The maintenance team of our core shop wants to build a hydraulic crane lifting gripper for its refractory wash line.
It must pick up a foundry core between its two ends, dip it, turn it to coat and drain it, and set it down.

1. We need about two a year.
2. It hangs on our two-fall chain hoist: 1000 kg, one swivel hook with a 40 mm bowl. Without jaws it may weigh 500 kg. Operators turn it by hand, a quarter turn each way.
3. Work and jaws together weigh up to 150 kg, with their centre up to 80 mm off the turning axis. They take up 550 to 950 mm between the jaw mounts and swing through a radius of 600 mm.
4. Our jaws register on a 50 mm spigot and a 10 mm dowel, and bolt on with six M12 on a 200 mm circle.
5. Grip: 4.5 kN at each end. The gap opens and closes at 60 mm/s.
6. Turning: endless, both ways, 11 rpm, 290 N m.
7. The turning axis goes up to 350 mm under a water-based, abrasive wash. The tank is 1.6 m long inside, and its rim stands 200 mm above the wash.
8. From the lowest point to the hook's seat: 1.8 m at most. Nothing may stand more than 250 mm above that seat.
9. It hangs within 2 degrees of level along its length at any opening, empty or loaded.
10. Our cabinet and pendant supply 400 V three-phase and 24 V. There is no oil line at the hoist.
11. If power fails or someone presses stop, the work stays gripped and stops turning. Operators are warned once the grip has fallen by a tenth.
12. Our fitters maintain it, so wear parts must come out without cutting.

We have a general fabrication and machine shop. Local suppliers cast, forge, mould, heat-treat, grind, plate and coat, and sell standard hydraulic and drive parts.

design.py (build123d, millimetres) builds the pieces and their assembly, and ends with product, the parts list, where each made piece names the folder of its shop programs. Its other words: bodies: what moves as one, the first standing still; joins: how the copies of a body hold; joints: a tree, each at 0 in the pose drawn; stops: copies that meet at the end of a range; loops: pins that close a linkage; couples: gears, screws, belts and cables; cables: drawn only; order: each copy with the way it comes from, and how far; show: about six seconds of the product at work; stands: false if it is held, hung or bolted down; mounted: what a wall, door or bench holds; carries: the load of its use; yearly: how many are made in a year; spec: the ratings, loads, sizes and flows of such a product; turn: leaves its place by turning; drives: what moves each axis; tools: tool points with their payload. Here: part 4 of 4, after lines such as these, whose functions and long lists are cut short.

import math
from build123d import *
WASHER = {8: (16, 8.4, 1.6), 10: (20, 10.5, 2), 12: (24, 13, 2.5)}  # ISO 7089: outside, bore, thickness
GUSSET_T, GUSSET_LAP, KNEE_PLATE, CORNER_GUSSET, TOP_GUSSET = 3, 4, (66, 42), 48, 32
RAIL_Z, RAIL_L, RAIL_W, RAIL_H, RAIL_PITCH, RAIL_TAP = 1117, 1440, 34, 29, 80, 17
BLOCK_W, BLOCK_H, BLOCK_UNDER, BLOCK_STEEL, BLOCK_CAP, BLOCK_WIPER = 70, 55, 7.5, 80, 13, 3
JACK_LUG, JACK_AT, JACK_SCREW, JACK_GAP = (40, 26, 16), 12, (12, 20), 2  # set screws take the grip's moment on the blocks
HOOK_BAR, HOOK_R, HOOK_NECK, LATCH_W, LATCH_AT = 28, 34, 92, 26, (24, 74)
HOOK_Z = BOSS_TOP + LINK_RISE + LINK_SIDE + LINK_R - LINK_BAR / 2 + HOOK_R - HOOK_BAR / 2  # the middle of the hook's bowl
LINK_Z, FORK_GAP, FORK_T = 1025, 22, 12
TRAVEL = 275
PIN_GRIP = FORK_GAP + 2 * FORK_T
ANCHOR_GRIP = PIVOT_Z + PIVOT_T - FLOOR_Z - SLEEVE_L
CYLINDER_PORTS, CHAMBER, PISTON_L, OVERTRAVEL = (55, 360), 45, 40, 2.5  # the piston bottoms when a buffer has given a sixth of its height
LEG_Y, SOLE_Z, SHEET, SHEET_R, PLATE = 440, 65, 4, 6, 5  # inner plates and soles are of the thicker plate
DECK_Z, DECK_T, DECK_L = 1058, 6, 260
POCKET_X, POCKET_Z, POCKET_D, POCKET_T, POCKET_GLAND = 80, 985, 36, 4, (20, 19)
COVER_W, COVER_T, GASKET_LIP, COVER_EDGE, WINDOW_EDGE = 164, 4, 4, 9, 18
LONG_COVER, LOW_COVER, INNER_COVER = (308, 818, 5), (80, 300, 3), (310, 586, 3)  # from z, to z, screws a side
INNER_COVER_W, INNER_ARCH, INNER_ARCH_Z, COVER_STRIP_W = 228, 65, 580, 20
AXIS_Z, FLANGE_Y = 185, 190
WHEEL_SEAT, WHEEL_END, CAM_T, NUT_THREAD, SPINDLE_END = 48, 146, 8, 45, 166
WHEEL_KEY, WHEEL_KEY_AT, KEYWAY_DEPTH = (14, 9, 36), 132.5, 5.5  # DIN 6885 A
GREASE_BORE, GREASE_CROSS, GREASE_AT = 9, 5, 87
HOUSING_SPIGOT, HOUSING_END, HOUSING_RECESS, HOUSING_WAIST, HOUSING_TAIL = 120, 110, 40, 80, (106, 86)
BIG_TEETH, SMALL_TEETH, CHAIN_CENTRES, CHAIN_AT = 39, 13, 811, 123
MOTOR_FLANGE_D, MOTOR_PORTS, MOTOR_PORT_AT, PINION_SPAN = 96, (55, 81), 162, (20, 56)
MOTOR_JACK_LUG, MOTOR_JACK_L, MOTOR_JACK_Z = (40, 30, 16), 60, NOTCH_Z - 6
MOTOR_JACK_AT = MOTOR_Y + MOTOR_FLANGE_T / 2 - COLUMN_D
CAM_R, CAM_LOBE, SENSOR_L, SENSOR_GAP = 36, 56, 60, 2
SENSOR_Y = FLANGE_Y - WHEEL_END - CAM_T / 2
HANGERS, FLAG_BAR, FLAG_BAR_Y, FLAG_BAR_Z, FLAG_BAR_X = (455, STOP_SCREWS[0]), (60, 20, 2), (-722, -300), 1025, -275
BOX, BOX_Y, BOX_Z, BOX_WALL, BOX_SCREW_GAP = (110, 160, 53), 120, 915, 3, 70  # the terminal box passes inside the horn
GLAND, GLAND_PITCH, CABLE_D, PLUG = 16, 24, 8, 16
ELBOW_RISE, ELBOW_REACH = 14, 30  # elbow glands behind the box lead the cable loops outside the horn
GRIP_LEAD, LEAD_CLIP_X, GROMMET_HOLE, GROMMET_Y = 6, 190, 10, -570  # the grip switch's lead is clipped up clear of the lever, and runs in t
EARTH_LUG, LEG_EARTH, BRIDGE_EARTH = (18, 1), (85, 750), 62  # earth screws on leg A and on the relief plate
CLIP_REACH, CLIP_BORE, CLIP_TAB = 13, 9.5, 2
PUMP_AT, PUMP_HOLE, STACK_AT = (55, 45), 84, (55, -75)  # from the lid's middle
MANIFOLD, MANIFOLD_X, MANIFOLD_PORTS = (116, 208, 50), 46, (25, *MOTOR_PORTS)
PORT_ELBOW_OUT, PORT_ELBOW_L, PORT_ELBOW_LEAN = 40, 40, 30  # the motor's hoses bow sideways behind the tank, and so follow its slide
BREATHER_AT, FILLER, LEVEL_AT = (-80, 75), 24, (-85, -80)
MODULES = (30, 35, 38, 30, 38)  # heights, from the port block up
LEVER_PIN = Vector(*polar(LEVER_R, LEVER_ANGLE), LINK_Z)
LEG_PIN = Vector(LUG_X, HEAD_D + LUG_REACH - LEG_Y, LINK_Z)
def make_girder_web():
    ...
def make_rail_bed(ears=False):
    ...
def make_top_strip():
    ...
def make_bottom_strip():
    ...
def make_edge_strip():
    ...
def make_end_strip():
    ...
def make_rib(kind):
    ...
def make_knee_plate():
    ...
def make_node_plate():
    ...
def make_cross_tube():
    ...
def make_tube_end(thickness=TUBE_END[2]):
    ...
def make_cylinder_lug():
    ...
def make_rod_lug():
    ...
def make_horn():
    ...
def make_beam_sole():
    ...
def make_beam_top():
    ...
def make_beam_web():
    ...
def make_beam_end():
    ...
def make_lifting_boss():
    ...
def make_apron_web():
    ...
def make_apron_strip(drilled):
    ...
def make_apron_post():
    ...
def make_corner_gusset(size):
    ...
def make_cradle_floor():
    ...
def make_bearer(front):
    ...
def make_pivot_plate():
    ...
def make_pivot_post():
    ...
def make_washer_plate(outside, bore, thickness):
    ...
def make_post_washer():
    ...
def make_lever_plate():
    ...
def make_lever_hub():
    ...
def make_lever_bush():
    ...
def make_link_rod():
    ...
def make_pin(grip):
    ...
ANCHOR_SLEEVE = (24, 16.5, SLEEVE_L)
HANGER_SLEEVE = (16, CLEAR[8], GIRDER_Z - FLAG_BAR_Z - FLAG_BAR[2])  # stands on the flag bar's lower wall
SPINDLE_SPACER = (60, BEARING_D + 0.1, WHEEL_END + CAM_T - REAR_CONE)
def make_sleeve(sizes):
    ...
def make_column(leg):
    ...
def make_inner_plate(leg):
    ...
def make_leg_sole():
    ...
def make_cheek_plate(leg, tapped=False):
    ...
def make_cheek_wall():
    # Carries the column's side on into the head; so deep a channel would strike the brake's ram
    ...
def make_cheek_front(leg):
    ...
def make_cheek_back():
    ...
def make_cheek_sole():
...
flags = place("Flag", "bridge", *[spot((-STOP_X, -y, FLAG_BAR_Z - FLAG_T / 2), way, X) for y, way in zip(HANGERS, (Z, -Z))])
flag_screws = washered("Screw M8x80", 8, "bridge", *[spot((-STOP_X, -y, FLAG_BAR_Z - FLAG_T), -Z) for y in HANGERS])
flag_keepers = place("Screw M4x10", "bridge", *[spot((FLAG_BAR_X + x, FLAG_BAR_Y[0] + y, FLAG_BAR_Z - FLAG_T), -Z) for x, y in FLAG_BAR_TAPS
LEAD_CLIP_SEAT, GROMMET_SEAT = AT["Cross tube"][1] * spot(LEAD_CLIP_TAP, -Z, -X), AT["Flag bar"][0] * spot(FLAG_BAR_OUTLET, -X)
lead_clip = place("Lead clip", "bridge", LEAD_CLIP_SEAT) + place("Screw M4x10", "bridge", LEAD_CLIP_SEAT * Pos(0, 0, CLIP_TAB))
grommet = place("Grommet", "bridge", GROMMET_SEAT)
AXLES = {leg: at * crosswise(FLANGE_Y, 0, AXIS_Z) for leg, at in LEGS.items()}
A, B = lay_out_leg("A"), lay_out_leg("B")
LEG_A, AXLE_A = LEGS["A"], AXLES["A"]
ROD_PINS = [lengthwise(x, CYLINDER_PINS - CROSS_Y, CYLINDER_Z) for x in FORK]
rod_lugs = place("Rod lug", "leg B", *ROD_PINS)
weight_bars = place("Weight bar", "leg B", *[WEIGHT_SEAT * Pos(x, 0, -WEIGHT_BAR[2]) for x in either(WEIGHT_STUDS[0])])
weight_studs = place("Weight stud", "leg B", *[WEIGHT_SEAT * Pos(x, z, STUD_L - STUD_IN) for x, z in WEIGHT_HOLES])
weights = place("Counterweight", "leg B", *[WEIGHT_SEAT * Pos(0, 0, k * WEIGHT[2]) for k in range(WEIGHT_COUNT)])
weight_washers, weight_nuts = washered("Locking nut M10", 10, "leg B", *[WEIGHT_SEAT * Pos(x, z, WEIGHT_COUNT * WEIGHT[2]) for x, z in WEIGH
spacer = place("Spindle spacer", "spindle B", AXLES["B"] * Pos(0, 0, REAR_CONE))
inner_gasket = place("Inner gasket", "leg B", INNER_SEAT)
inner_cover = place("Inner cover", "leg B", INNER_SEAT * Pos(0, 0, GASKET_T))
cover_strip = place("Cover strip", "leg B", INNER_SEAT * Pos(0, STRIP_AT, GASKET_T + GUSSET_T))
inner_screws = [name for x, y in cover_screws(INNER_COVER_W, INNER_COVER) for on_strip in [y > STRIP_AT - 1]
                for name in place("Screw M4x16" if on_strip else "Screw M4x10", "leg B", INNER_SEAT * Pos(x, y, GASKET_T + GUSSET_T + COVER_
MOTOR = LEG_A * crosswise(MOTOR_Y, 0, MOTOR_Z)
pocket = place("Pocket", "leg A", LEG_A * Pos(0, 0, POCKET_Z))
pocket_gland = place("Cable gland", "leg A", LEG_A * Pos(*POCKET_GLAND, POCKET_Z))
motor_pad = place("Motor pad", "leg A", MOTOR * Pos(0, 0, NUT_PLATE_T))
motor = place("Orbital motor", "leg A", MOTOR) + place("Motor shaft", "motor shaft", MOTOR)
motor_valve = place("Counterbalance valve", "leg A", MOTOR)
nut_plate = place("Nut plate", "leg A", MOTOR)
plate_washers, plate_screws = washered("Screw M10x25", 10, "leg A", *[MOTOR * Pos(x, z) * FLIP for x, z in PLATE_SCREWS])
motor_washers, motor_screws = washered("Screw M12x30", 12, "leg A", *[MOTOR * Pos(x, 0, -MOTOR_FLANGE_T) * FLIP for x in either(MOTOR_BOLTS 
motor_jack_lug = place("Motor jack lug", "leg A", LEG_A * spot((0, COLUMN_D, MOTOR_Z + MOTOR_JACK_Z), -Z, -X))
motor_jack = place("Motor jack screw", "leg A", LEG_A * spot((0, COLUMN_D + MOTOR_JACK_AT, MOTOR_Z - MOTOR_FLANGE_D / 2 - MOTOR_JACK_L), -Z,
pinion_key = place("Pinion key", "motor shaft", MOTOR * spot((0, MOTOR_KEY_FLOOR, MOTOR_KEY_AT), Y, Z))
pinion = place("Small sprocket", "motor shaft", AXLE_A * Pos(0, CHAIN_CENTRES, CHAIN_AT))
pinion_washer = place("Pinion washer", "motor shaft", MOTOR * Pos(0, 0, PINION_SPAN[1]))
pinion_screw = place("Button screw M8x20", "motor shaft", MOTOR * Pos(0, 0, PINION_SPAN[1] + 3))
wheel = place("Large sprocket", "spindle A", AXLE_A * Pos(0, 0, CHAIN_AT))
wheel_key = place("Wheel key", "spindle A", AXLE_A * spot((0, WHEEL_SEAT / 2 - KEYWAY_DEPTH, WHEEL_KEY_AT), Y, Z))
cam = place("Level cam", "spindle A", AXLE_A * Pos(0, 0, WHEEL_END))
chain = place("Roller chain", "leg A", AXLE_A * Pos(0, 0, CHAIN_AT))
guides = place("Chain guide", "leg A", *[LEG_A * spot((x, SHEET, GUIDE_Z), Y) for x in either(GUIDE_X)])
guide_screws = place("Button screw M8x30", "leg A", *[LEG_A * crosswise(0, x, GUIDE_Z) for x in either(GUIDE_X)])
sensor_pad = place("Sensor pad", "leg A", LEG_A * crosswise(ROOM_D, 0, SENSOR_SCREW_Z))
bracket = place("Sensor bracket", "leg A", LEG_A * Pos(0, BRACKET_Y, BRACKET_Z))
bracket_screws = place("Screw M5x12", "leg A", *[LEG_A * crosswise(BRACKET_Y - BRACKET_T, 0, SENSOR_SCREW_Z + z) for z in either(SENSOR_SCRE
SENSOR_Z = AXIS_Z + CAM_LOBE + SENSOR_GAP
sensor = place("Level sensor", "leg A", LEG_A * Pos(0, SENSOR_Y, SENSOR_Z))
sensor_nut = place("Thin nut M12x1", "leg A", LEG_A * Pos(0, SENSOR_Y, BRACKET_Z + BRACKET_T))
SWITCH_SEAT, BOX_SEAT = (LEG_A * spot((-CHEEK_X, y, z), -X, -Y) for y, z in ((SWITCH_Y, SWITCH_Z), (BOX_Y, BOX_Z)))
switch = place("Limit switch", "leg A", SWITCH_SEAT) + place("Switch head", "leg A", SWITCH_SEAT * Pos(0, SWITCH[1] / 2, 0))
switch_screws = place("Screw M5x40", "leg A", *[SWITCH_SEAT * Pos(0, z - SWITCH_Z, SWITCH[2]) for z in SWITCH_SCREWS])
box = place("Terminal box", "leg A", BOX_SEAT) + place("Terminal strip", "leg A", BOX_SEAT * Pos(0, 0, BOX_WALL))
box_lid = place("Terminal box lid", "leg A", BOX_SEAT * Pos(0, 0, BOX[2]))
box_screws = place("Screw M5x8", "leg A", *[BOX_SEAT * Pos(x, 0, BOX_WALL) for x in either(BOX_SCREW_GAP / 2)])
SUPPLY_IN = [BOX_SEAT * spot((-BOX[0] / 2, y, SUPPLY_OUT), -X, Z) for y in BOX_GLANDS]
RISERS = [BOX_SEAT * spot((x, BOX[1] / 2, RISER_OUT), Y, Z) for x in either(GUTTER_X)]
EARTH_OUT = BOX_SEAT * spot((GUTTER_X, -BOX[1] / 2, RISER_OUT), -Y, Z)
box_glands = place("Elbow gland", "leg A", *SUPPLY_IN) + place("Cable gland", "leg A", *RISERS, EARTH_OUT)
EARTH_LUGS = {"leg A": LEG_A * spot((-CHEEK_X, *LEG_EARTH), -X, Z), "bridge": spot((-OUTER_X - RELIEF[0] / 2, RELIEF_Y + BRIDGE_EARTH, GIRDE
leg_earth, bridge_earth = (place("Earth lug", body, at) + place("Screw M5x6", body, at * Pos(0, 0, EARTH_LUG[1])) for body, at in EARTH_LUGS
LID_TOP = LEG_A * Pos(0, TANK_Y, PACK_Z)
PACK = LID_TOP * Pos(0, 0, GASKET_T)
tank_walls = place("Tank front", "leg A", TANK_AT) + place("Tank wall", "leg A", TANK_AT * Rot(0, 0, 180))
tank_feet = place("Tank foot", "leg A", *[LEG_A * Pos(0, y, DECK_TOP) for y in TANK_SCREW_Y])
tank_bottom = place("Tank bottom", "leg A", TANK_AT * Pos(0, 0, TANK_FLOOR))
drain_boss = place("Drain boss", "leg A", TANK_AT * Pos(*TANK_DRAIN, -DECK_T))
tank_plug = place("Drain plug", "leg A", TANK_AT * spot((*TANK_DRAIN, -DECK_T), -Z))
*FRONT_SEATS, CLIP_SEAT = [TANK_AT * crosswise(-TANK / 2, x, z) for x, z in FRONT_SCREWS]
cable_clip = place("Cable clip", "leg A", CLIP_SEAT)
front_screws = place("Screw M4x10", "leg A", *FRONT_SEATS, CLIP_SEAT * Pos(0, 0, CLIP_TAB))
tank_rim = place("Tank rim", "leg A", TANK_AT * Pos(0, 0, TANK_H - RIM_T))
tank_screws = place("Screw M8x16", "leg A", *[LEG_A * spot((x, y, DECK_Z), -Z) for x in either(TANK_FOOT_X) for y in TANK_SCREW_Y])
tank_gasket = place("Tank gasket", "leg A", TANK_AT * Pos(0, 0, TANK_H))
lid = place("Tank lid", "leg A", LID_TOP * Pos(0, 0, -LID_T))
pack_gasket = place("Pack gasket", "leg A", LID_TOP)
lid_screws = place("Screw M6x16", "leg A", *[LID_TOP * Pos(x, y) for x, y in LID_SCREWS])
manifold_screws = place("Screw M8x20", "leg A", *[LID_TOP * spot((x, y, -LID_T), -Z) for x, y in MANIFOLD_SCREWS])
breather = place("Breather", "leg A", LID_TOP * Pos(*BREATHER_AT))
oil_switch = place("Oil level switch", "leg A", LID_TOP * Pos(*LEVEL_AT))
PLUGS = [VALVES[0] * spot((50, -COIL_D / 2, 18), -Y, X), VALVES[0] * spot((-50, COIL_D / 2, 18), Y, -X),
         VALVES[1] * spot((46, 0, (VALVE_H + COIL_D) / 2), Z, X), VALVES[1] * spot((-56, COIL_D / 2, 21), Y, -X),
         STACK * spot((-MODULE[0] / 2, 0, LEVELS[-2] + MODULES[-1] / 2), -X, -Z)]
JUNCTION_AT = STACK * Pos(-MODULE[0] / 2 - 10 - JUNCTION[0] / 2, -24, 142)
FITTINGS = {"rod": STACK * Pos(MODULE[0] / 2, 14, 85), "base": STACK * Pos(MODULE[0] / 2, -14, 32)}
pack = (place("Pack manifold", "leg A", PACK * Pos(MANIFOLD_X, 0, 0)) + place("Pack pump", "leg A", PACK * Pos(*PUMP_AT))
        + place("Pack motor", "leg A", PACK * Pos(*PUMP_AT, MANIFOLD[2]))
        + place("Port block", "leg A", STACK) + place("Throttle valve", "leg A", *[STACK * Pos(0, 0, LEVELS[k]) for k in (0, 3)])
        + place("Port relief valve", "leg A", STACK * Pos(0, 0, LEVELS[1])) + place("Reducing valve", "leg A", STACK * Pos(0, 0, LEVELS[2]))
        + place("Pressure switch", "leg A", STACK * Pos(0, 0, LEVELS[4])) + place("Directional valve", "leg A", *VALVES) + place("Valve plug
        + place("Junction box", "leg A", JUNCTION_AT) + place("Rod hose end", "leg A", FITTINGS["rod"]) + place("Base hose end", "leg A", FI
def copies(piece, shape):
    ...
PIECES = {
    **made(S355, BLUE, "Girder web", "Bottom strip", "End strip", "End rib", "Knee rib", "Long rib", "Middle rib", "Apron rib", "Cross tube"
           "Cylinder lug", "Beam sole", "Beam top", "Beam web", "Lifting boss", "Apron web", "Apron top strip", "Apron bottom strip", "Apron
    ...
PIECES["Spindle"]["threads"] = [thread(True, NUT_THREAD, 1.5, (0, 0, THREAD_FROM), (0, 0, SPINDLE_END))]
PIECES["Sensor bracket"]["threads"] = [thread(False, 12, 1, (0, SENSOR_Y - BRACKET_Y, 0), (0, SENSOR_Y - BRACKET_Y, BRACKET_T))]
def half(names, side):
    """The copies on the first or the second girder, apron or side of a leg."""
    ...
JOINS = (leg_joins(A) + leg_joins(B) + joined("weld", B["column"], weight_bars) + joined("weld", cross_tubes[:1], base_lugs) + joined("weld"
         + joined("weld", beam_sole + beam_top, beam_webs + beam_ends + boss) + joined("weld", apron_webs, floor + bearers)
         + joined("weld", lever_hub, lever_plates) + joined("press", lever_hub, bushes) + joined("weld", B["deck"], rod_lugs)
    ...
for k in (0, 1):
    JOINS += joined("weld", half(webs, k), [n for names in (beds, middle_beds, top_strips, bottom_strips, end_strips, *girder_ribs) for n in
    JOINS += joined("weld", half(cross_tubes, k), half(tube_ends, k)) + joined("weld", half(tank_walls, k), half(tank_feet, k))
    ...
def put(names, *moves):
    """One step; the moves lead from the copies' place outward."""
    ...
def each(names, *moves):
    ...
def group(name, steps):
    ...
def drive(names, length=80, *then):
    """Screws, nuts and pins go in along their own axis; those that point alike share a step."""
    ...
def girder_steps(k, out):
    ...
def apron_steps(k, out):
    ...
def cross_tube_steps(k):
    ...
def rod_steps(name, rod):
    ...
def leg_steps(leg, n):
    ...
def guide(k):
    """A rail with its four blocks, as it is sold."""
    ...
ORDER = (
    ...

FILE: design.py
    girder_steps(0, X) + girder_steps(1, -X) + apron_steps(0, X) + apron_steps(1, -X)
    + group("top beam", put(beam_sole) + put(boss, Z * 100) + put(beam_webs, Z * 100) + put(beam_ends, Z * 100) + put(beam_top, Z * 100))
    + rod_steps("link A", links["A"]) + rod_steps("link B", links["B"]) + rod_steps("trim rod", trim_rod)
    + group("lever", put(lever_hub) + put(lever_plates[:1], Z * -60) + put(lever_plates[1:], Z * 60) + put(bushes[:1], Z * -60) + put(bushes[1:], Z * 60) + drive(lever_nipple)
            + put(["@link A"], X * 200) + put(["@link B"], X * -200) + drive([pin for pin, _ in lever_pins])
            + put(lever_pins[0][1:], X * -40, Z * -80) + put(lever_pins[1][1:], X * 40, Z * -80))
    + group("cradle", put(["@apron 1"]) + put(floor, X * -100) + put(bearers, X * -100) + put(["@apron 2"], X * -100)
            + put(pivot_plate, Z * 200) + put(pivot_washers, Z * 200) + drive(pivot_screws, 200) + put(post, Z * 200) + drive(post_screws, 200)
            + put(anchor_sleeves[:1], Y * -150) + put(["@trim rod"], Y * -250) + put(anchor_sleeves[1:2], Y * -150) + each(anchor_sleeves[:1:-1], Y * 100, Z * 250)
            + drive([pin for pin, _ in anchor_pins], 220) + put(anchor_pins[0][1:], X * -30, Z * -60) + put(anchor_pins[1][1:], X * -30, Y * 400)
            + put(["@lever"], Z * 200) + put(post_washer, Z * 100) + drive(post_bolt, 100) + drive(inner_buffers))
    + group("motor", put(motor + motor_valve) + put(nut_plate, Y * -100) + [step for side in (0, 1) for name in half(motor_washers, side) + half(motor_screws, side) for step in put([name], Y * 40, X * (200 * side - 100))]
            + put(pinion_key, Z * 100) + each(pinion + pinion_washer + pinion_screw, Y * -100))
    + leg_steps("A", A) + leg_steps("B", B)
    + group("tank", put(tank_bottom) + put(drain_boss, Z * -50) + put(tank_walls[:1], Y * -200) + put(tank_walls[1:], Y * 200) + put(tank_feet, Z * -50) + put(tank_rim, Z * 50)
            + drive(tank_plug) + drive(cable_clip) + drive(front_screws))
    + group("power pack", put(lid) + put(breather, Z * 160) + put(oil_switch, Z * 160) + put(pack_gasket, Z * 50) + put(pack, Z * 250) + drive(manifold_screws, 250))
    + cross_tube_steps(0) + cross_tube_steps(1)
    + put(["@girder 1"]) + put(["@cross tube 1"], X * -100) + put(["@cross tube 2"], X * -100) + put(["@girder 2"], X * -100) + drive(tube_screws)
    + put(edge_strips, Z * -50) + drive(edge_screws) + each(lead_clip, Z * -50)
    + put(guide(0), X * -80, Z * -300) + put(guide(1), X * 80, Z * -300) + drive(rail_screws)
    + group("cylinder", put(cylinder) + drive(grip_keepers)) + put(["@cylinder"], Z * -300) + put(cylinder_pins[0][:1], X * 70, Z * -100) + put(cylinder_pins[0][1:], Z * -100)
    + put(["@cradle"], Z * -300) + put(half(apron_washers, 0), X * 80) + put(half(apron_washers, 1), X * -80)
    + put(half(apron_bolts, 0), Z * 40, X * 80) + put(half(apron_bolts, 1), Z * 40, X * -80)
    + put(half(apron_nuts, 0), Z * -17.5, X * 80) + put(half(apron_nuts, 1), Z * -17.5, X * -80)
    + put(A["shims"], Y * -700) + put(B["shims"], Y * 700)
    + put(["@leg A"], Y * -700) + put(["@leg B"], Y * 700) + drive(A["block screws"] + B["block screws"], 85, Z * 400)
    + drive(A["jack screws"][1::2] + B["jack screws"][1::2], 300) + drive(A["jack screws"][::2], 22, Y * -500) + drive(B["jack screws"][::2], 22, Y * 500)
    + put(A["pin"][:1], Z * 58, Y * 130, Z * 400) + put(A["pin"][1:], X * 65, Y * -700) + put(B["pin"][:1], Z * 58, Y * -130, Z * 400) + put(B["pin"][1:], X * -65, Y * 700)
    + put(cylinder_pins[1][:1], X * 70, Z * 400) + put(cylinder_pins[1][1:], Z * 400)
    + put(stop_blocks, Z * -10, X * 80) + drive(stop_screws[0]) + drive(stop_screws[1]) + drive(outer_buffers, 20, Z * -10, X * 80)
    + group("flag bar", put(flag_bar) + put(hangers, Z * 80) + drive(grommet)) + put(["@flag bar"], Z * -10, X * -150) + put(flags, X * -150) + drive(flag_screws[0]) + drive(flag_screws[1], 100) + drive(flag_keepers)
    + drive(relief_glands, 300) + each(bridge_earth, Z * -50)
    + put(["@tank"], Z * 400) + put(tank_screws[::2], Z * -25, Y * -100) + put(tank_screws[1::2], Z * -650, X * 400)
    + put(tank_gasket, Z * 200) + put(["@power pack"], Z * 350) + put(lid_screws[:3] + lid_screws[4::3], Z * 450) + put(lid_screws[3:4], Z * 22, Y * -100) + put(lid_screws[5:7], Z * 22, X * 90, Y * -300)
    + drive(weight_studs) + each(weights, Y * 200) + drive(weight_washers) + drive(weight_nuts)
    + put(["@top beam"], Z * 400) + put(half(beam_washers, 0), X * 80) + put(half(beam_washers, 1), X * -80)
    + put(half(beam_bolts, 0), Z * -30, X * 80) + put(half(beam_bolts, 1), Z * -30, X * -80)
    + put(horns[::3], Y * -80) + put(horns[1:3], Y * 80) + drive(horn_screws[0]) + drive(horn_screws[1])
    + put(ring_base + ring_link, Z * 250) + put(hook + hook_block + falls, Z * -36, Y * 75, Z * 400) + put(latch, Y * -35, X * 300) + drive(latch_bolt))


# Cables and hoses. The cabinet and the pendant belong to the plant; they feed four cables:
#   W1  400 V three-phase and earth, 1.9 A (10 A at the start), from a 2.5 A motor breaker and the pump contactor: terminal box, riser W5, pump motor
#   W2  24 V, 2.6 A, from a 4 A fuse and the safety relay: terminal box, riser W6, junction box, the plugs of the four valve solenoids (1.3 A each, two at a time)
#   W3  24 V, 0.2 A, from a 1 A fuse, to the inputs: by W6 to the pressure switch, oil level switch, limit switch and level sensor, by W7 to the grip switch
#   W4  earth, one sheathed core of 4 mm2: through the terminal box to the earth screw on leg A, with a crimped branch to the earth screw on the bridge
# The stop button on the pendant drops the contactor and the safety relay: the valves centre, the check valve locks the
# cylinder, and the motor's brake closes. Two buttons together release the load.
# The legs move only while a button is held: that guards the gaps between legs and cradle. The pump rests between moves, and the tank's walls cool the oil.
# Oil, 3.8 L/min. Clamp: top valve, reducing valve (6.1 MPa), throttles, check valve, rod side; the port relief valve limits opening to 3 MPa.
# Behind the check valve the accumulator (4 MPa of gas) makes up 11 cm3 before the grip has fallen by a tenth. There, at 5.5 MPa, the grip switch
# sounds the cabinet's horn, bars lifting and turning, and runs the pump and the closing solenoid until the grip is back.
# Turn: low valve (8 MPa), counterbalance valve, motor. The valve meters the outflow against the 2.5 MPa of an overrunning load and opens only
# to inlet pressure, so that its shuttle keeps the brake lifted all the way down.
# The pressure hoses are SAE 100R17: DN 8 to the cylinder, DN 6 to the motor.

def run(d, finish, *stations):
    """A cable through (body, point) stations; a Location gives a point and, by its z, the way out of a gland or port."""
    points = [at.position if isinstance(at, Location) else Vector(at) for _, at in stations]
    through = []
    for k, (body, at) in enumerate(stations):
        before, after = points[k] - points[max(k - 1, 0)], points[min(k + 1, len(points) - 1)] - points[k]
        way = sum((v.normalized() for v in (before, after) if v.length), Vector()).normalized()
        if isinstance(at, Location):
            axis = Plane(at).z_dir
            way = axis if axis.dot(way) > 0 else -axis
        through.append([body, [round(v, 1) for v in points[k]], [round(v, 3) for v in way]])
    return {"d": d, "finish": finish, "through": through}


def on_leg(*points):
    return [("leg A", at) for at in points]


def on_bridge(*points):
    return [("bridge", at) for at in points]


def plug_lead(k):
    return PLUGS[k] * lengthwise(30, 0, 16)


def junction(x, side):
    return JUNCTION_AT * Pos(x, 0, side * (JUNCTION[2] / 2 + 10))


def hose_end(name):
    reach, way, length = HOSE_ENDS[name]
    return FITTINGS[name] * spot(Vector(reach, 0, 0) + way * length, way)


def clip_way(bore):
    x, z = clip_axis(bore)
    return spot((x, 0, z), Y)


def earth_lug(body):
    return EARTH_LUGS[body] * lengthwise(EARTH_LUG[0], 0, 3)


def terminal(side, y, high):
    """Where a cable's cores go into the row of terminals."""
    return (BOX_SEAT * Pos(side * TERMINAL[0] / 2, y, BOX_WALL + TERMINAL_RAIL[2] + high)).position


def supply_end(k):
    """The sheath ends in the elbow's cap nut, and the cores go on to the terminals."""
    mouth = SUPPLY_IN[k] * ELBOW_MOUTH.location
    return on_leg(mouth, mouth * Pos(0, 0, 10 - ELBOW_REACH), SUPPLY_IN[k] * Pos(0, 0, ELBOW_RISE - 10), SUPPLY_IN[k] * Pos(0, 0, -8), terminal(-1, 0.75 * BOX_GLANDS[k], 28))


def cylinder_port(k):
    return CYLINDER * spot((0, 96, CYLINDER_PORTS[k]), Y)


LEAD, HOSE, EARTH = "#f2f0ea plastic", "#3a3438 rubber", "green-yellow plastic"
CABLES = [
    *[run(CABLE_D, LEAD, *on_bridge((-338, top, 2330), (-338, knot, 1560), (-338, 9 * k - 745, 1370), Pos(RELIEF_AT[k] + Z * 50), Pos(RELIEF_AT[k] - Z * 15),
                                    (-360, -560 + 6 * k, 900 + 18 * k)), *supply_end(k))
      for k, (top, knot) in enumerate(((-960, -790), (-765, -746), (-730, -736), (-720, -727)))],
    run(GRIP_LEAD, LEAD, *on_bridge(AT["Grip switch"][0] * Pos(0, 0, GRIP_SWITCH[-1][1]), (-122, 179, 1148), (-176, 146, 1139), LEAD_CLIP_SEAT * clip_way(GRIP_LEAD), (-230, -100, 1072),
                                    *[spot((-258, y, GROMMET_SEAT.position.Z), Y) for y in (FLAG_BAR_Y[1], GROMMET_Y + 42)],
                                    GROMMET_SEAT * Pos(0, 0, -5), GROMMET_SEAT * Pos(0, 0, 5), (-385, -490, 975)), *supply_end(4)),
    run(CABLE_D, LEAD, *on_leg(terminal(-1, 15, 20), RISERS[0] * Pos(0, 0, -20), RISERS[0] * Pos(0, 0, 26), Pos(-216, -302, 1085), Pos(-216, -302, 1170), (-150, -280, 1380),
                               PACK * spot((PUMP_AT[0] - 120, PUMP_AT[1], MANIFOLD[2] + 110), X))),
    run(CABLE_D, LEAD, *on_leg(terminal(1, 15, 14), RISERS[1] * Pos(0, 0, -20), RISERS[1] * Pos(0, 0, 26), Pos(-216, -318, 1085), Pos(-216, -318, 1170), (-165, -345, 1285), (-140, -395, 1318),
                               (-165, -445, 1320), (-232, -432, 1395), (-135, -425, 1535), (-45, -412, 1574), junction(20, 1))),
    run(6, LEAD, *on_leg(SWITCH_SEAT * spot((0, -SWITCH[1] / 2 - 20, SWITCH[2] / 2), Y), (-204, -432, 810), (-170, -448, 768), (-135, -448, 830), Pos(-140, -448, 1000),
                         Pos(-140, -448, 1130), (-137, -420, 1230), (-135, -418, 1330), (-100, -402, 1385), (-45, -400, 1400), junction(-20, -1))),
    run(9, HOSE, *on_leg(JUNCTION_AT * spot((20, 0, -JUNCTION[2] / 2 - 10), Z), (30, -440, 1410), (100, -480, 1425), (130, -475, 1365), CLIP_SEAT * clip_way(CLIP_BORE), (60, -485, 1145),
                          (-18, -505, 1086), (-56, -508, 1021), (-35, -510, 970), (15, -510, 960), (70, -505, 985), (75, -480, 1028), (45, -442, 1042),
                          LEG_A * Pos(*POCKET_GLAND, POCKET_Z + 22), LEG_A * Pos(*POCKET_GLAND, 800), LEG_A * Pos(*POCKET_GLAND, 480), LEG_A * Pos(0, SENSOR_Y, SENSOR_Z + SENSOR_L + 18))),
    run(6, LEAD, *on_leg(plug_lead(0), (150, -440, 1610), (100, -450, 1570), (25, -430, 1575), junction(0, 1))),
    run(6, LEAD, *on_leg(plug_lead(1), (-55, -352, 1610), (-45, -385, 1580), junction(-20, 1))),
    run(6, LEAD, *on_leg(plug_lead(4), (-5, -355, 1555), JUNCTION_AT * spot(*JUNCTION_SIDES[0]))),
    run(6, LEAD, *on_leg(plug_lead(2), (148, -470, 1400), (90, -478, 1442), (30, -475, 1456), JUNCTION_AT * spot(*JUNCTION_SIDES[1]))),
    run(6, LEAD, *on_leg(plug_lead(3), (-92, -430, 1437), JUNCTION_AT * spot(*JUNCTION_SIDES[2]))),
    run(6, LEAD, *on_leg(LID_TOP * Pos(*LEVEL_AT, 22), (-60, -392, 1380), junction(0, -1))),
    run(14, HOSE, *on_leg(hose_end("rod"), (190, -225, 1385)), *on_bridge((175, -145, 1465), (185, -80, 1615), (200, 10, 1660), (210, 165, 1590), (215, 205, 1435),
                                                                              (200, 300, 1360), (120, 335, 1325), (20, 280, 1280), cylinder_port(1))),
    run(14, HOSE, *on_leg(hose_end("base"), (260, -305, 1560)), *on_bridge((245, -225, 1570), (215, -165, 1495), (200, -170, 1355),
                                                                               (215, -85, 1255), (185, 55, 1265), (85, 75, 1310), (10, 5, 1300), cylinder_port(0))),
    *[run(d, HOSE, *on_leg(AT["Pack manifold"][0] * elbow.offset(PORT_ELBOW_L).location, (x - 37, -166, 1220), MOTOR * spot((port, 90, -MOTOR_PORT_AT), Y)))
      for d, x, elbow, port in zip((8, 12, 12), MANIFOLD_PORTS, PORT_ELBOWS, (0, *MOTOR_PORTS))],
    run(5, EARTH, *on_leg(terminal(1, -35, 14), EARTH_OUT * Pos(0, 0, -12), EARTH_OUT * Pos(0, 0, 25), earth_lug("leg A"))),
    run(5, EARTH, *on_bridge(Pos(RELIEF_AT[-1] - Z * 15), (-340, -615, 1040), (-340, -575, 1058), earth_lug("bridge"))),
]

if __name__ == "__main__":
    assembly = Compound(children=[
        *copies("Girder web", make_girder_web()),  # Girder web
        *copies("Top strip", make_top_strip()),  # Top strip
        *copies("Rail bed", make_rail_bed()),  # Rail bed
        *copies("Middle rail bed", make_rail_bed(ears=True)),  # Middle rail bed
        *copies("Bottom strip", make_bottom_strip()),  # Bottom strip
        *copies("End strip", make_end_strip()),  # End strip
        *copies("End rib", make_rib("End")),  # End rib
        *copies("Knee rib", make_rib("Knee")),  # Knee rib
        *copies("Long rib", make_rib("Long")),  # Long rib
        *copies("Middle rib", make_rib("Middle")),  # Middle rib
        *copies("Apron rib", make_rib("Apron")),  # Apron rib
        *copies("Knee plate", make_knee_plate()),  # Knee plate
        *copies("Node plate", make_node_plate()),  # Node plate
        *copies("Edge strip", make_edge_strip()),  # Edge strip
        *copies("Cross tube", make_cross_tube()),  # Cross tube
        *copies("Tube end", make_tube_end()),  # Tube end
        *copies("Cylinder lug", make_cylinder_lug()),  # Cylinder lug
        *copies("Rod lug", make_rod_lug()),  # Rod lug
        *copies("Relief plate", make_relief_plate()),  # Relief plate
        *copies("Horn", make_horn()),  # Horn
        *copies("Beam sole", make_beam_sole()),  # Beam sole
        *copies("Beam top", make_beam_top()),  # Beam top
        *copies("Beam web", make_beam_web()),  # Beam web
        *copies("Beam end", make_beam_end()),  # Beam end
        *copies("Lifting boss", make_lifting_boss()),  # Lifting boss
        *copies("Apron web", make_apron_web()),  # Apron web
        *copies("Apron top strip", make_apron_strip(True)),  # Apron top strip
        *copies("Apron bottom strip", make_apron_strip(False)),  # Apron bottom strip
        *copies("Apron post", make_apron_post()),  # Apron post
        *copies("Corner gusset", make_corner_gusset(CORNER_GUSSET)),  # Corner gusset
        *copies("Top gusset", make_corner_gusset(TOP_GUSSET)),  # Top gusset
        *copies("Cradle floor", make_cradle_floor()),  # Cradle floor
        *copies("Front bearer", make_bearer(True)),  # Front bearer
        *copies("Rear bearer", make_bearer(False)),  # Rear bearer
        *copies("Pivot plate", make_pivot_plate()),  # Pivot plate
        *copies("Pivot post", make_pivot_post()),  # Pivot post
        *copies("Post washer", make_post_washer()),  # Post washer
        *copies("Lever plate", make_lever_plate()),  # Lever plate
        *copies("Lever hub", make_lever_hub()),  # Lever hub
        *copies("Lever bush", make_lever_bush()),  # Lever bush
        *copies("Link rod", make_link_rod()),  # Link rod
        *copies("Pin", make_pin(PIN_GRIP)),  # Pin
        *copies("Anchor pin", make_pin(ANCHOR_GRIP)),  # Anchor pin
        *copies("Anchor sleeve", make_sleeve(ANCHOR_SLEEVE)),  # Anchor sleeve
        *copies("Stop block", make_stop_block()),  # Stop block
        *copies("Flag bar", make_flag_bar()),  # Flag bar
        *copies("Hanger sleeve", make_sleeve(HANGER_SLEEVE)),  # Hanger sleeve
        *copies("Flag", make_flag()),  # Flag
        *copies("Column A", make_column("A")),  # Column A
        *copies("Column B", make_column("B")),  # Column B
        *copies("Inner plate A", make_inner_plate("A")),  # Inner plate A
        *copies("Inner plate B", make_inner_plate("B")),  # Inner plate B
        *copies("Cheek plate A", make_cheek_plate("A")),  # Cheek plate A
        *copies("Cheek plate B", make_cheek_plate("B")),  # Cheek plate B
        *copies("Cheek front A", make_cheek_front("A")),  # Cheek front A
        *copies("Cheek front B", make_cheek_front("B")),  # Cheek front B
        *copies("Deck A", make_deck("A")),  # Deck A
        *copies("Deck B", make_deck("B")),  # Deck B
        *copies("Switch cheek", make_cheek_plate("A", tapped=True)),  # Switch cheek
        *copies("Leg sole", make_leg_sole()),  # Leg sole
        *copies("Cheek wall", make_cheek_wall()),  # Cheek wall
        *copies("Cheek back", make_cheek_back()),  # Cheek back
        *copies("Cheek sole", make_cheek_sole()),  # Cheek sole
        *copies("Ear tube", make_ear_tube()),  # Ear tube
        *copies("Ear cap", make_ear_cap()),  # Ear cap
        *copies("Carriage plate", make_carriage_plate()),  # Carriage plate
        *copies("Block shim", make_block_shim()),  # Block shim
        *copies("Jack lug", make_jack_lug(JACK_LUG, JACK_AT)),  # Jack lug
        *copies("Motor jack lug", make_jack_lug(MOTOR_JACK_LUG, MOTOR_JACK_AT)),  # Motor jack lug
        *copies("Link lug", make_link_lug()),  # Link lug
        *copies("Stop lug", make_stop_lug()),  # Stop lug
        *copies("Striker", make_striker()),  # Striker
        *copies("Weight bar", make_weight_bar()),  # Weight bar
        *copies("Counterweight", make_counterweight()),  # Counterweight
        *copies("Pocket", make_pocket()),  # Pocket
        *copies("Loop", make_loop()),  # Loop
        *copies("Seat ring", make_seat_ring()),  # Seat ring
        *copies("Motor pad", make_motor_pad()),  # Motor pad
        *copies("Nut plate", make_nut_plate()),  # Nut plate
        *copies("Sensor pad", make_sensor_pad()),  # Sensor pad
        *copies("Long cover", make_cover(LONG_COVER)),  # Long cover
        *copies("Low cover", make_cover(LOW_COVER)),  # Low cover
        *copies("Inner cover", make_inner_cover()),  # Inner cover
        *copies("Cover strip", make_cover_strip()),  # Cover strip
        *copies("Bearing cap", make_bearing_cap()),  # Bearing cap
        *copies("Long gasket", make_gasket(COVER_W, LONG_COVER)),  # Long gasket
        *copies("Low gasket", make_gasket(COVER_W, LOW_COVER)),  # Low gasket
        *copies("Inner gasket", make_gasket(INNER_COVER_W, INNER_COVER)),  # Inner gasket
        *copies("Cap gasket", make_cap_gasket()),  # Cap gasket
        *copies("Spindle housing", make_spindle_housing()),  # Spindle housing
        *copies("Spindle", make_spindle()),  # Spindle
        *copies("Seal sleeve", make_seal_sleeve()),  # Seal sleeve
        *copies("Flange", make_flange()),  # Flange
        *copies("Spindle spacer", make_sleeve(SPINDLE_SPACER)),  # Spindle spacer
        *copies("Level cam", make_level_cam()),  # Level cam
        *copies("Pinion washer", make_pinion_washer()),  # Pinion washer
        *copies("Chain guide", make_chain_guide()),  # Chain guide
        *copies("Sensor bracket", make_sensor_bracket()),  # Sensor bracket
        *copies("Tank wall", make_tank_wall()),  # Tank wall
        *copies("Tank front", make_tank_wall(front=True)),  # Tank front
        *copies("Drain boss", make_drain_boss()),  # Drain boss
        *copies("Tank bottom", make_tank_bottom()),  # Tank bottom
        *copies("Tank foot", make_tank_foot()),  # Tank foot
        *copies("Tank rim", make_tank_rim()),  # Tank rim
        *copies("Tank gasket", make_tank_gasket()),  # Tank gasket
        *copies("Tank lid", make_tank_lid()),  # Tank lid

        *copies("Pack gasket", make_pack_gasket()),  # Pack gasket
        *copies("Screw M5x6", make_screw("ISO4762", 5, 6)),  # Screw M5x6
        *copies("Screw M5x8", make_screw("ISO4762", 5, 8)),  # Screw M5x8
        *copies("Screw M5x12", make_screw("ISO4762", 5, 12)),  # Screw M5x12
        *copies("Screw M5x40", make_screw("ISO4762", 5, 40)),  # Screw M5x40
        *copies("Screw M6x16", make_screw("ISO4762", 6, 16)),  # Screw M6x16
        *copies("Screw M8x16", make_screw("ISO4762", 8, 16)),  # Screw M8x16
        *copies("Screw M8x20", make_screw("ISO4762", 8, 20)),  # Screw M8x20
        *copies("Bolt M8x22", make_screw("ISO4017", 8, 22)),  # Bolt M8x22
        *copies("Screw M8x25", make_screw("ISO4762", 8, 25)),  # Screw M8x25
        *copies("Screw M8x35", make_screw("ISO4762", 8, 35)),  # Screw M8x35
        *copies("Screw M8x80", make_screw("ISO4762", 8, 80)),  # Screw M8x80
        *copies("Screw M10x20", make_screw("ISO4762", 10, 20)),  # Screw M10x20
        *copies("Screw M10x25", make_screw("ISO4762", 10, 25)),  # Screw M10x25
        *copies("Flange screw", make_screw("ISO4762", 10, 25)),  # Flange screw
        *copies("Screw M10x35", make_screw("ISO4762", 10, 35)),  # Screw M10x35
        *copies("Screw M12x30", make_screw("ISO4762", 12, 30)),  # Screw M12x30
        *copies("Jack screw", make_set_screw(JACK_SCREW[1])),  # Jack screw
        *copies("Motor jack screw", make_set_screw(MOTOR_JACK_L)),  # Motor jack screw
        *copies("Weight stud", make_revolved(STUD)),  # Weight stud
        *copies("Drain plug", make_drain_plug()),  # Drain plug
        *copies("Cable clip", make_cable_clip(CLIP_BORE)),  # Cable clip
        *copies("Lead clip", make_cable_clip(GRIP_LEAD)),  # Lead clip
        *copies("Grommet", make_revolved(GROMMET)),  # Grommet
        *copies("Screw M12x35", make_screw("ISO4762", 12, 35)),  # Screw M12x35
        *copies("Screw M4x10", make_screw("ISO7380", 4, 10)),  # Screw M4x10
        *copies("Screw M4x16", make_screw("ISO7380", 4, 16)),  # Screw M4x16
        *copies("Cover screw", make_screw("ISO10642", 4, 12)),  # Cover screw
        *copies("Button screw M8x20", make_screw("ISO7380", 8, 20)),  # Button screw M8x20
        *copies("Button screw M8x30", make_screw("ISO7380", 8, 30)),  # Button screw M8x30
        *copies("Bolt M10x20", make_screw("ISO4017", 10, 20)),  # Bolt M10x20
        *copies("Button screw M4x30", make_screw("ISO7380", 4, 30)),  # Button screw M4x30
        *copies("Nut M4", make_nut(4, 3.2)),  # Nut M4
        *copies("Locking nut M10", make_locking_nut()),  # Locking nut M10
        *copies("Thin nut M16", make_nut(16, 8)),  # Thin nut M16
        *copies("Left-hand nut", make_nut(16, 8)),  # Left-hand nut
        *copies("Thin nut M12x1", make_nut(12, 6)),  # Thin nut M12x1
        *copies("Washer M8", make_washer_plate(*WASHER[8])),  # Washer M8
        *copies("Washer M10", make_washer_plate(*WASHER[10])),  # Washer M10
        *copies("Washer M12", make_washer_plate(*WASHER[12])),  # Washer M12
        *copies("Dowel", make_dowel()),  # Dowel
        *copies("Jaw dowel", make_dowel()),  # Jaw dowel
        *copies("E-clip", make_e_clip()),  # E-clip
        *copies("Cable gland", make_gland()),  # Cable gland
        *copies("Elbow gland", make_elbow_gland()),  # Elbow gland
        *copies("O-ring", make_o_ring()),  # O-ring
        *copies("Wheel key", make_key(*WHEEL_KEY)),  # Wheel key
        *copies("Pinion key", make_key(*MOTOR_KEY)),  # Pinion key
        *copies("Bearing cone", make_revolved(CONE)),  # Bearing cone
        *copies("Bearing cup", make_revolved(CUP)),  # Bearing cup
        *copies("Lip seal", make_revolved(LIP_SEAL)),  # Lip seal
        *copies("V-ring", make_revolved(V_RING)),  # V-ring
        *copies("Lock nut", make_lock_nut()),  # Lock nut
        *copies("Tab washer", make_tab_washer()),  # Tab washer
        *copies("Grease nipple", make_revolved(NIPPLE)),  # Grease nipple
        *copies("Rod end", make_rod_end()),  # Rod end
        *copies("Left-hand rod end", make_rod_end()),  # Left-hand rod end
        *copies("Earth lug", make_earth_lug()),  # Earth lug
        *copies("Buffer", make_revolved(BUFFER)),  # Buffer
        *copies("Rail", make_rail()),  # Rail
        *copies("Ball block", make_ball_block()),  # Ball block
        *copies("Block end cap", make_block_slice(BLOCK_CAP, BLOCK_W - 2, BLOCK_H - 3)),  # Block end cap
        *copies("Block wiper", make_block_slice(BLOCK_WIPER, BLOCK_W - 20, BLOCK_H - 12)),  # Block wiper
        *copies("Large sprocket", make_large_sprocket()),  # Large sprocket
        *copies("Small sprocket", make_small_sprocket()),  # Small sprocket
        *copies("Roller chain", make_chain()),  # Roller chain
        *copies("Orbital motor", make_orbital_motor()),  # Orbital motor
        *copies("Motor shaft", make_motor_shaft()),  # Motor shaft
        *copies("Counterbalance valve", make_counterbalance_valve()),  # Counterbalance valve
        *copies("Cylinder barrel", make_cylinder_barrel()),  # Cylinder barrel
        *copies("Piston rod", make_piston_rod()),  # Piston rod
        *copies("Accumulator", make_revolved(ACCUMULATOR)),  # Accumulator
        *copies("Grip switch", make_revolved(GRIP_SWITCH)),  # Grip switch
        *copies("Grip gauge", make_revolved(GRIP_GAUGE)),  # Grip gauge
        *copies("Hoist ring base", make_ring_base()),  # Hoist ring base
        *copies("Hoist ring link", make_ring_link()),  # Hoist ring link
        *copies("Hook", make_hook()),  # Hook
        *copies("Hook latch", make_hook_latch()),  # Hook latch
        *copies("Hook block", make_hook_block()),  # Hook block
        *copies("Load chain", make_load_chain()),  # Load chain
        *copies("Level sensor", make_revolved(SENSOR)),  # Level sensor
        *copies("Limit switch", make_limit_switch()),  # Limit switch
        *copies("Switch head", make_switch_head()),  # Switch head
        *copies("Terminal box", make_terminal_box()),  # Terminal box
        *copies("Terminal strip", make_terminal_strip()),  # Terminal strip
        *copies("Terminal box lid", make_terminal_lid()),  # Terminal box lid
        *copies("Breather", make_revolved(BREATHER)),  # Breather
        *copies("Oil level switch", make_revolved(LEVEL_SWITCH)),  # Oil level switch
        *copies("Pack manifold", make_manifold()),  # Pack manifold
        *copies("Pack pump", make_pump()),  # Pack pump
        *copies("Pack motor", make_pack_motor()),  # Pack motor
        *copies("Port block", make_port_block()),  # Port block
        *copies("Throttle valve", make_module(MODULES[0])),  # Throttle valve
        *copies("Port relief valve", make_module(MODULES[1], knob=14)),  # Port relief valve
        *copies("Reducing valve", make_module(MODULES[2], knob=32)),  # Reducing valve
        *copies("Pressure switch", make_pressure_switch()),  # Pressure switch
        *copies("Directional valve", make_valve()),  # Directional valve
        *copies("Valve plug", make_plug()),  # Valve plug
        *copies("Junction box", make_junction_box()),  # Junction box
        *copies("Rod hose end", make_hose_end(*HOSE_ENDS["rod"])),  # Rod hose end
        *copies("Base hose end", make_hose_end(*HOSE_ENDS["base"])),  # Base hose end
    ])


def joint(name, kind, on, moves, at, axis, **more):
    return {"name": name, "type": kind, "on": on, "moves": moves, "at": list(at), "axis": list(axis), **more}


FLANGES = {leg: axle.position for leg, axle in AXLES.items()}
product = {
    "name": "Crane-hung hydraulic gripping and turning manipulator",
    "yearly": 2,
    "pieces": PIECES,
    "bodies": BODIES,
    "joins": JOINS,
    "joints": [
        # The hook turns all round, but the supply cables allow about half a turn each way
        joint("swivel", "hinge", "hook block", "bridge", (0, 0, HOOK_Z + HOOK_NECK), Z, holds_by="hand"),
        joint("clamp", "slide", "bridge", "leg B", (0, LEG_Y - DECK_L / 2, RAIL_Z), Y, range=[0, TRAVEL]),
        joint("slide A", "slide", "bridge", "leg A", (0, DECK_L / 2 - LEG_Y, RAIL_Z), -Y, range=[0, TRAVEL]),
        # The lever and the links have no stops of their own: the legs' travel swings the lever through 87 degrees.
        joint("lever", "hinge", "bridge", "lever", (0, 0, LINK_Z), Z),
        joint("link A", "hinge", "lever", "link A", LEVER_PIN, Z),
        joint("link B", "hinge", "lever", "link B", opposite(LEVER_PIN), Z),
        joint("turn", "hinge", "leg A", "spindle A", FLANGES["A"], Y),
        joint("motor", "hinge", "leg A", "motor shaft", MOTOR.position, Y),
        joint("idle flange", "hinge", "leg B", "spindle B", FLANGES["B"], Y),
    ],
    "loops": [{"between": ["link A", "leg A"], "at": list(LEG_PIN), "axis": [0, 0, 1]},
              {"between": ["link B", "leg B"], "at": list(opposite(LEG_PIN)), "axis": [0, 0, 1]}],
    "couples": [{"follows": "motor", "drive": "turn", "ratio": BIG_TEETH / SMALL_TEETH, "between": pinion + wheel, "belt": chain[0]}],
    "stops": [{"joint": name, "at": at, "between": [n["striker"][0], buffers[k]]}
              for k, (name, n) in enumerate((("slide A", A), ("clamp", B))) for at, buffers in ((0, inner_buffers), (TRAVEL, outer_buffers))],
    # Clamp: 6.1 MPa on the 1473 mm2 ring is 9 kN, half of it for each leg. Turn: 100 cm3 at 8 MPa, three to one, 76 % efficient.
    # The peaks are at the relief valve's 9 MPa. What holds the clamp is the check valve on its cylinder
    "drives": [{"joint": "clamp", "by": cylinder, "rated": 9000, "peak": 13000, "speed": 30, "brake": True},
               {"joint": "turn", "by": motor, "rated": 290, "peak": 325, "speed": 66, "brake": True}],
    # The flanges don't hold by friction: jaws shaped for each kind of work go on their spigots, dowels and M12 holes, and carry and turn it by form. None is fitted.
    "tools": [{"on": A["flange"][0], "at": [80, 0, AXIS_Z], "payload_kg": 150}],
    "carries": [{"on": A["flange"] + B["flange"], "newtons": 1470}],
    "cables": CABLES,
    "order": ORDER,
    "show": [{"move": {"clamp": TRAVEL}, "seconds": 1.5}, {"move": {"swivel": -25}, "seconds": 1}, {"move": {"clamp": 0}, "seconds": 1.5},
             {"move": {"turn": 360, "idle flange": 360}, "seconds": 2.5}, {"move": {"swivel": 0}, "seconds": 1}],
    # With its oil the gripper hangs level at half travel, and within a degree of it at either end.
    "stands": False,
    "mounted": falls,
    "spec": {"grams": 395000, "volts": 400, "watts": 750,
             "loads": [{"on": n["flange"][0], "newtons": 4500, "way": [0, side, 0]} for side, n in ((-1, A), (1, B))] + [{"joint": "turn", "newton_metres": 290}]
             + [{"on": lug, "newtons": 4500, "way": [0, -1, 0], "at": list(pin.position)} for lug, pin in zip(rod_lugs, ROD_PINS)]
             # The tank breathes, and the legs go 0.6 m under the wash at most.
             + [{"in": name, "bar": 0.1} for name in lid + A["column"] + B["column"]] + [{"in": cylinder[0], "bar": 90}],
             "flows": [{"of": "grease", "bar": 0.1, "bore": 4, "in": list((axle * Pos(0, 0, SPINDLE_END - NIPPLE_TAP[1])).position),
                        "out": list((axle * Pos(0, HOUSING_WAIST / 2 - 5, GREASE_AT)).position)} for axle in AXLES.values()]},
}
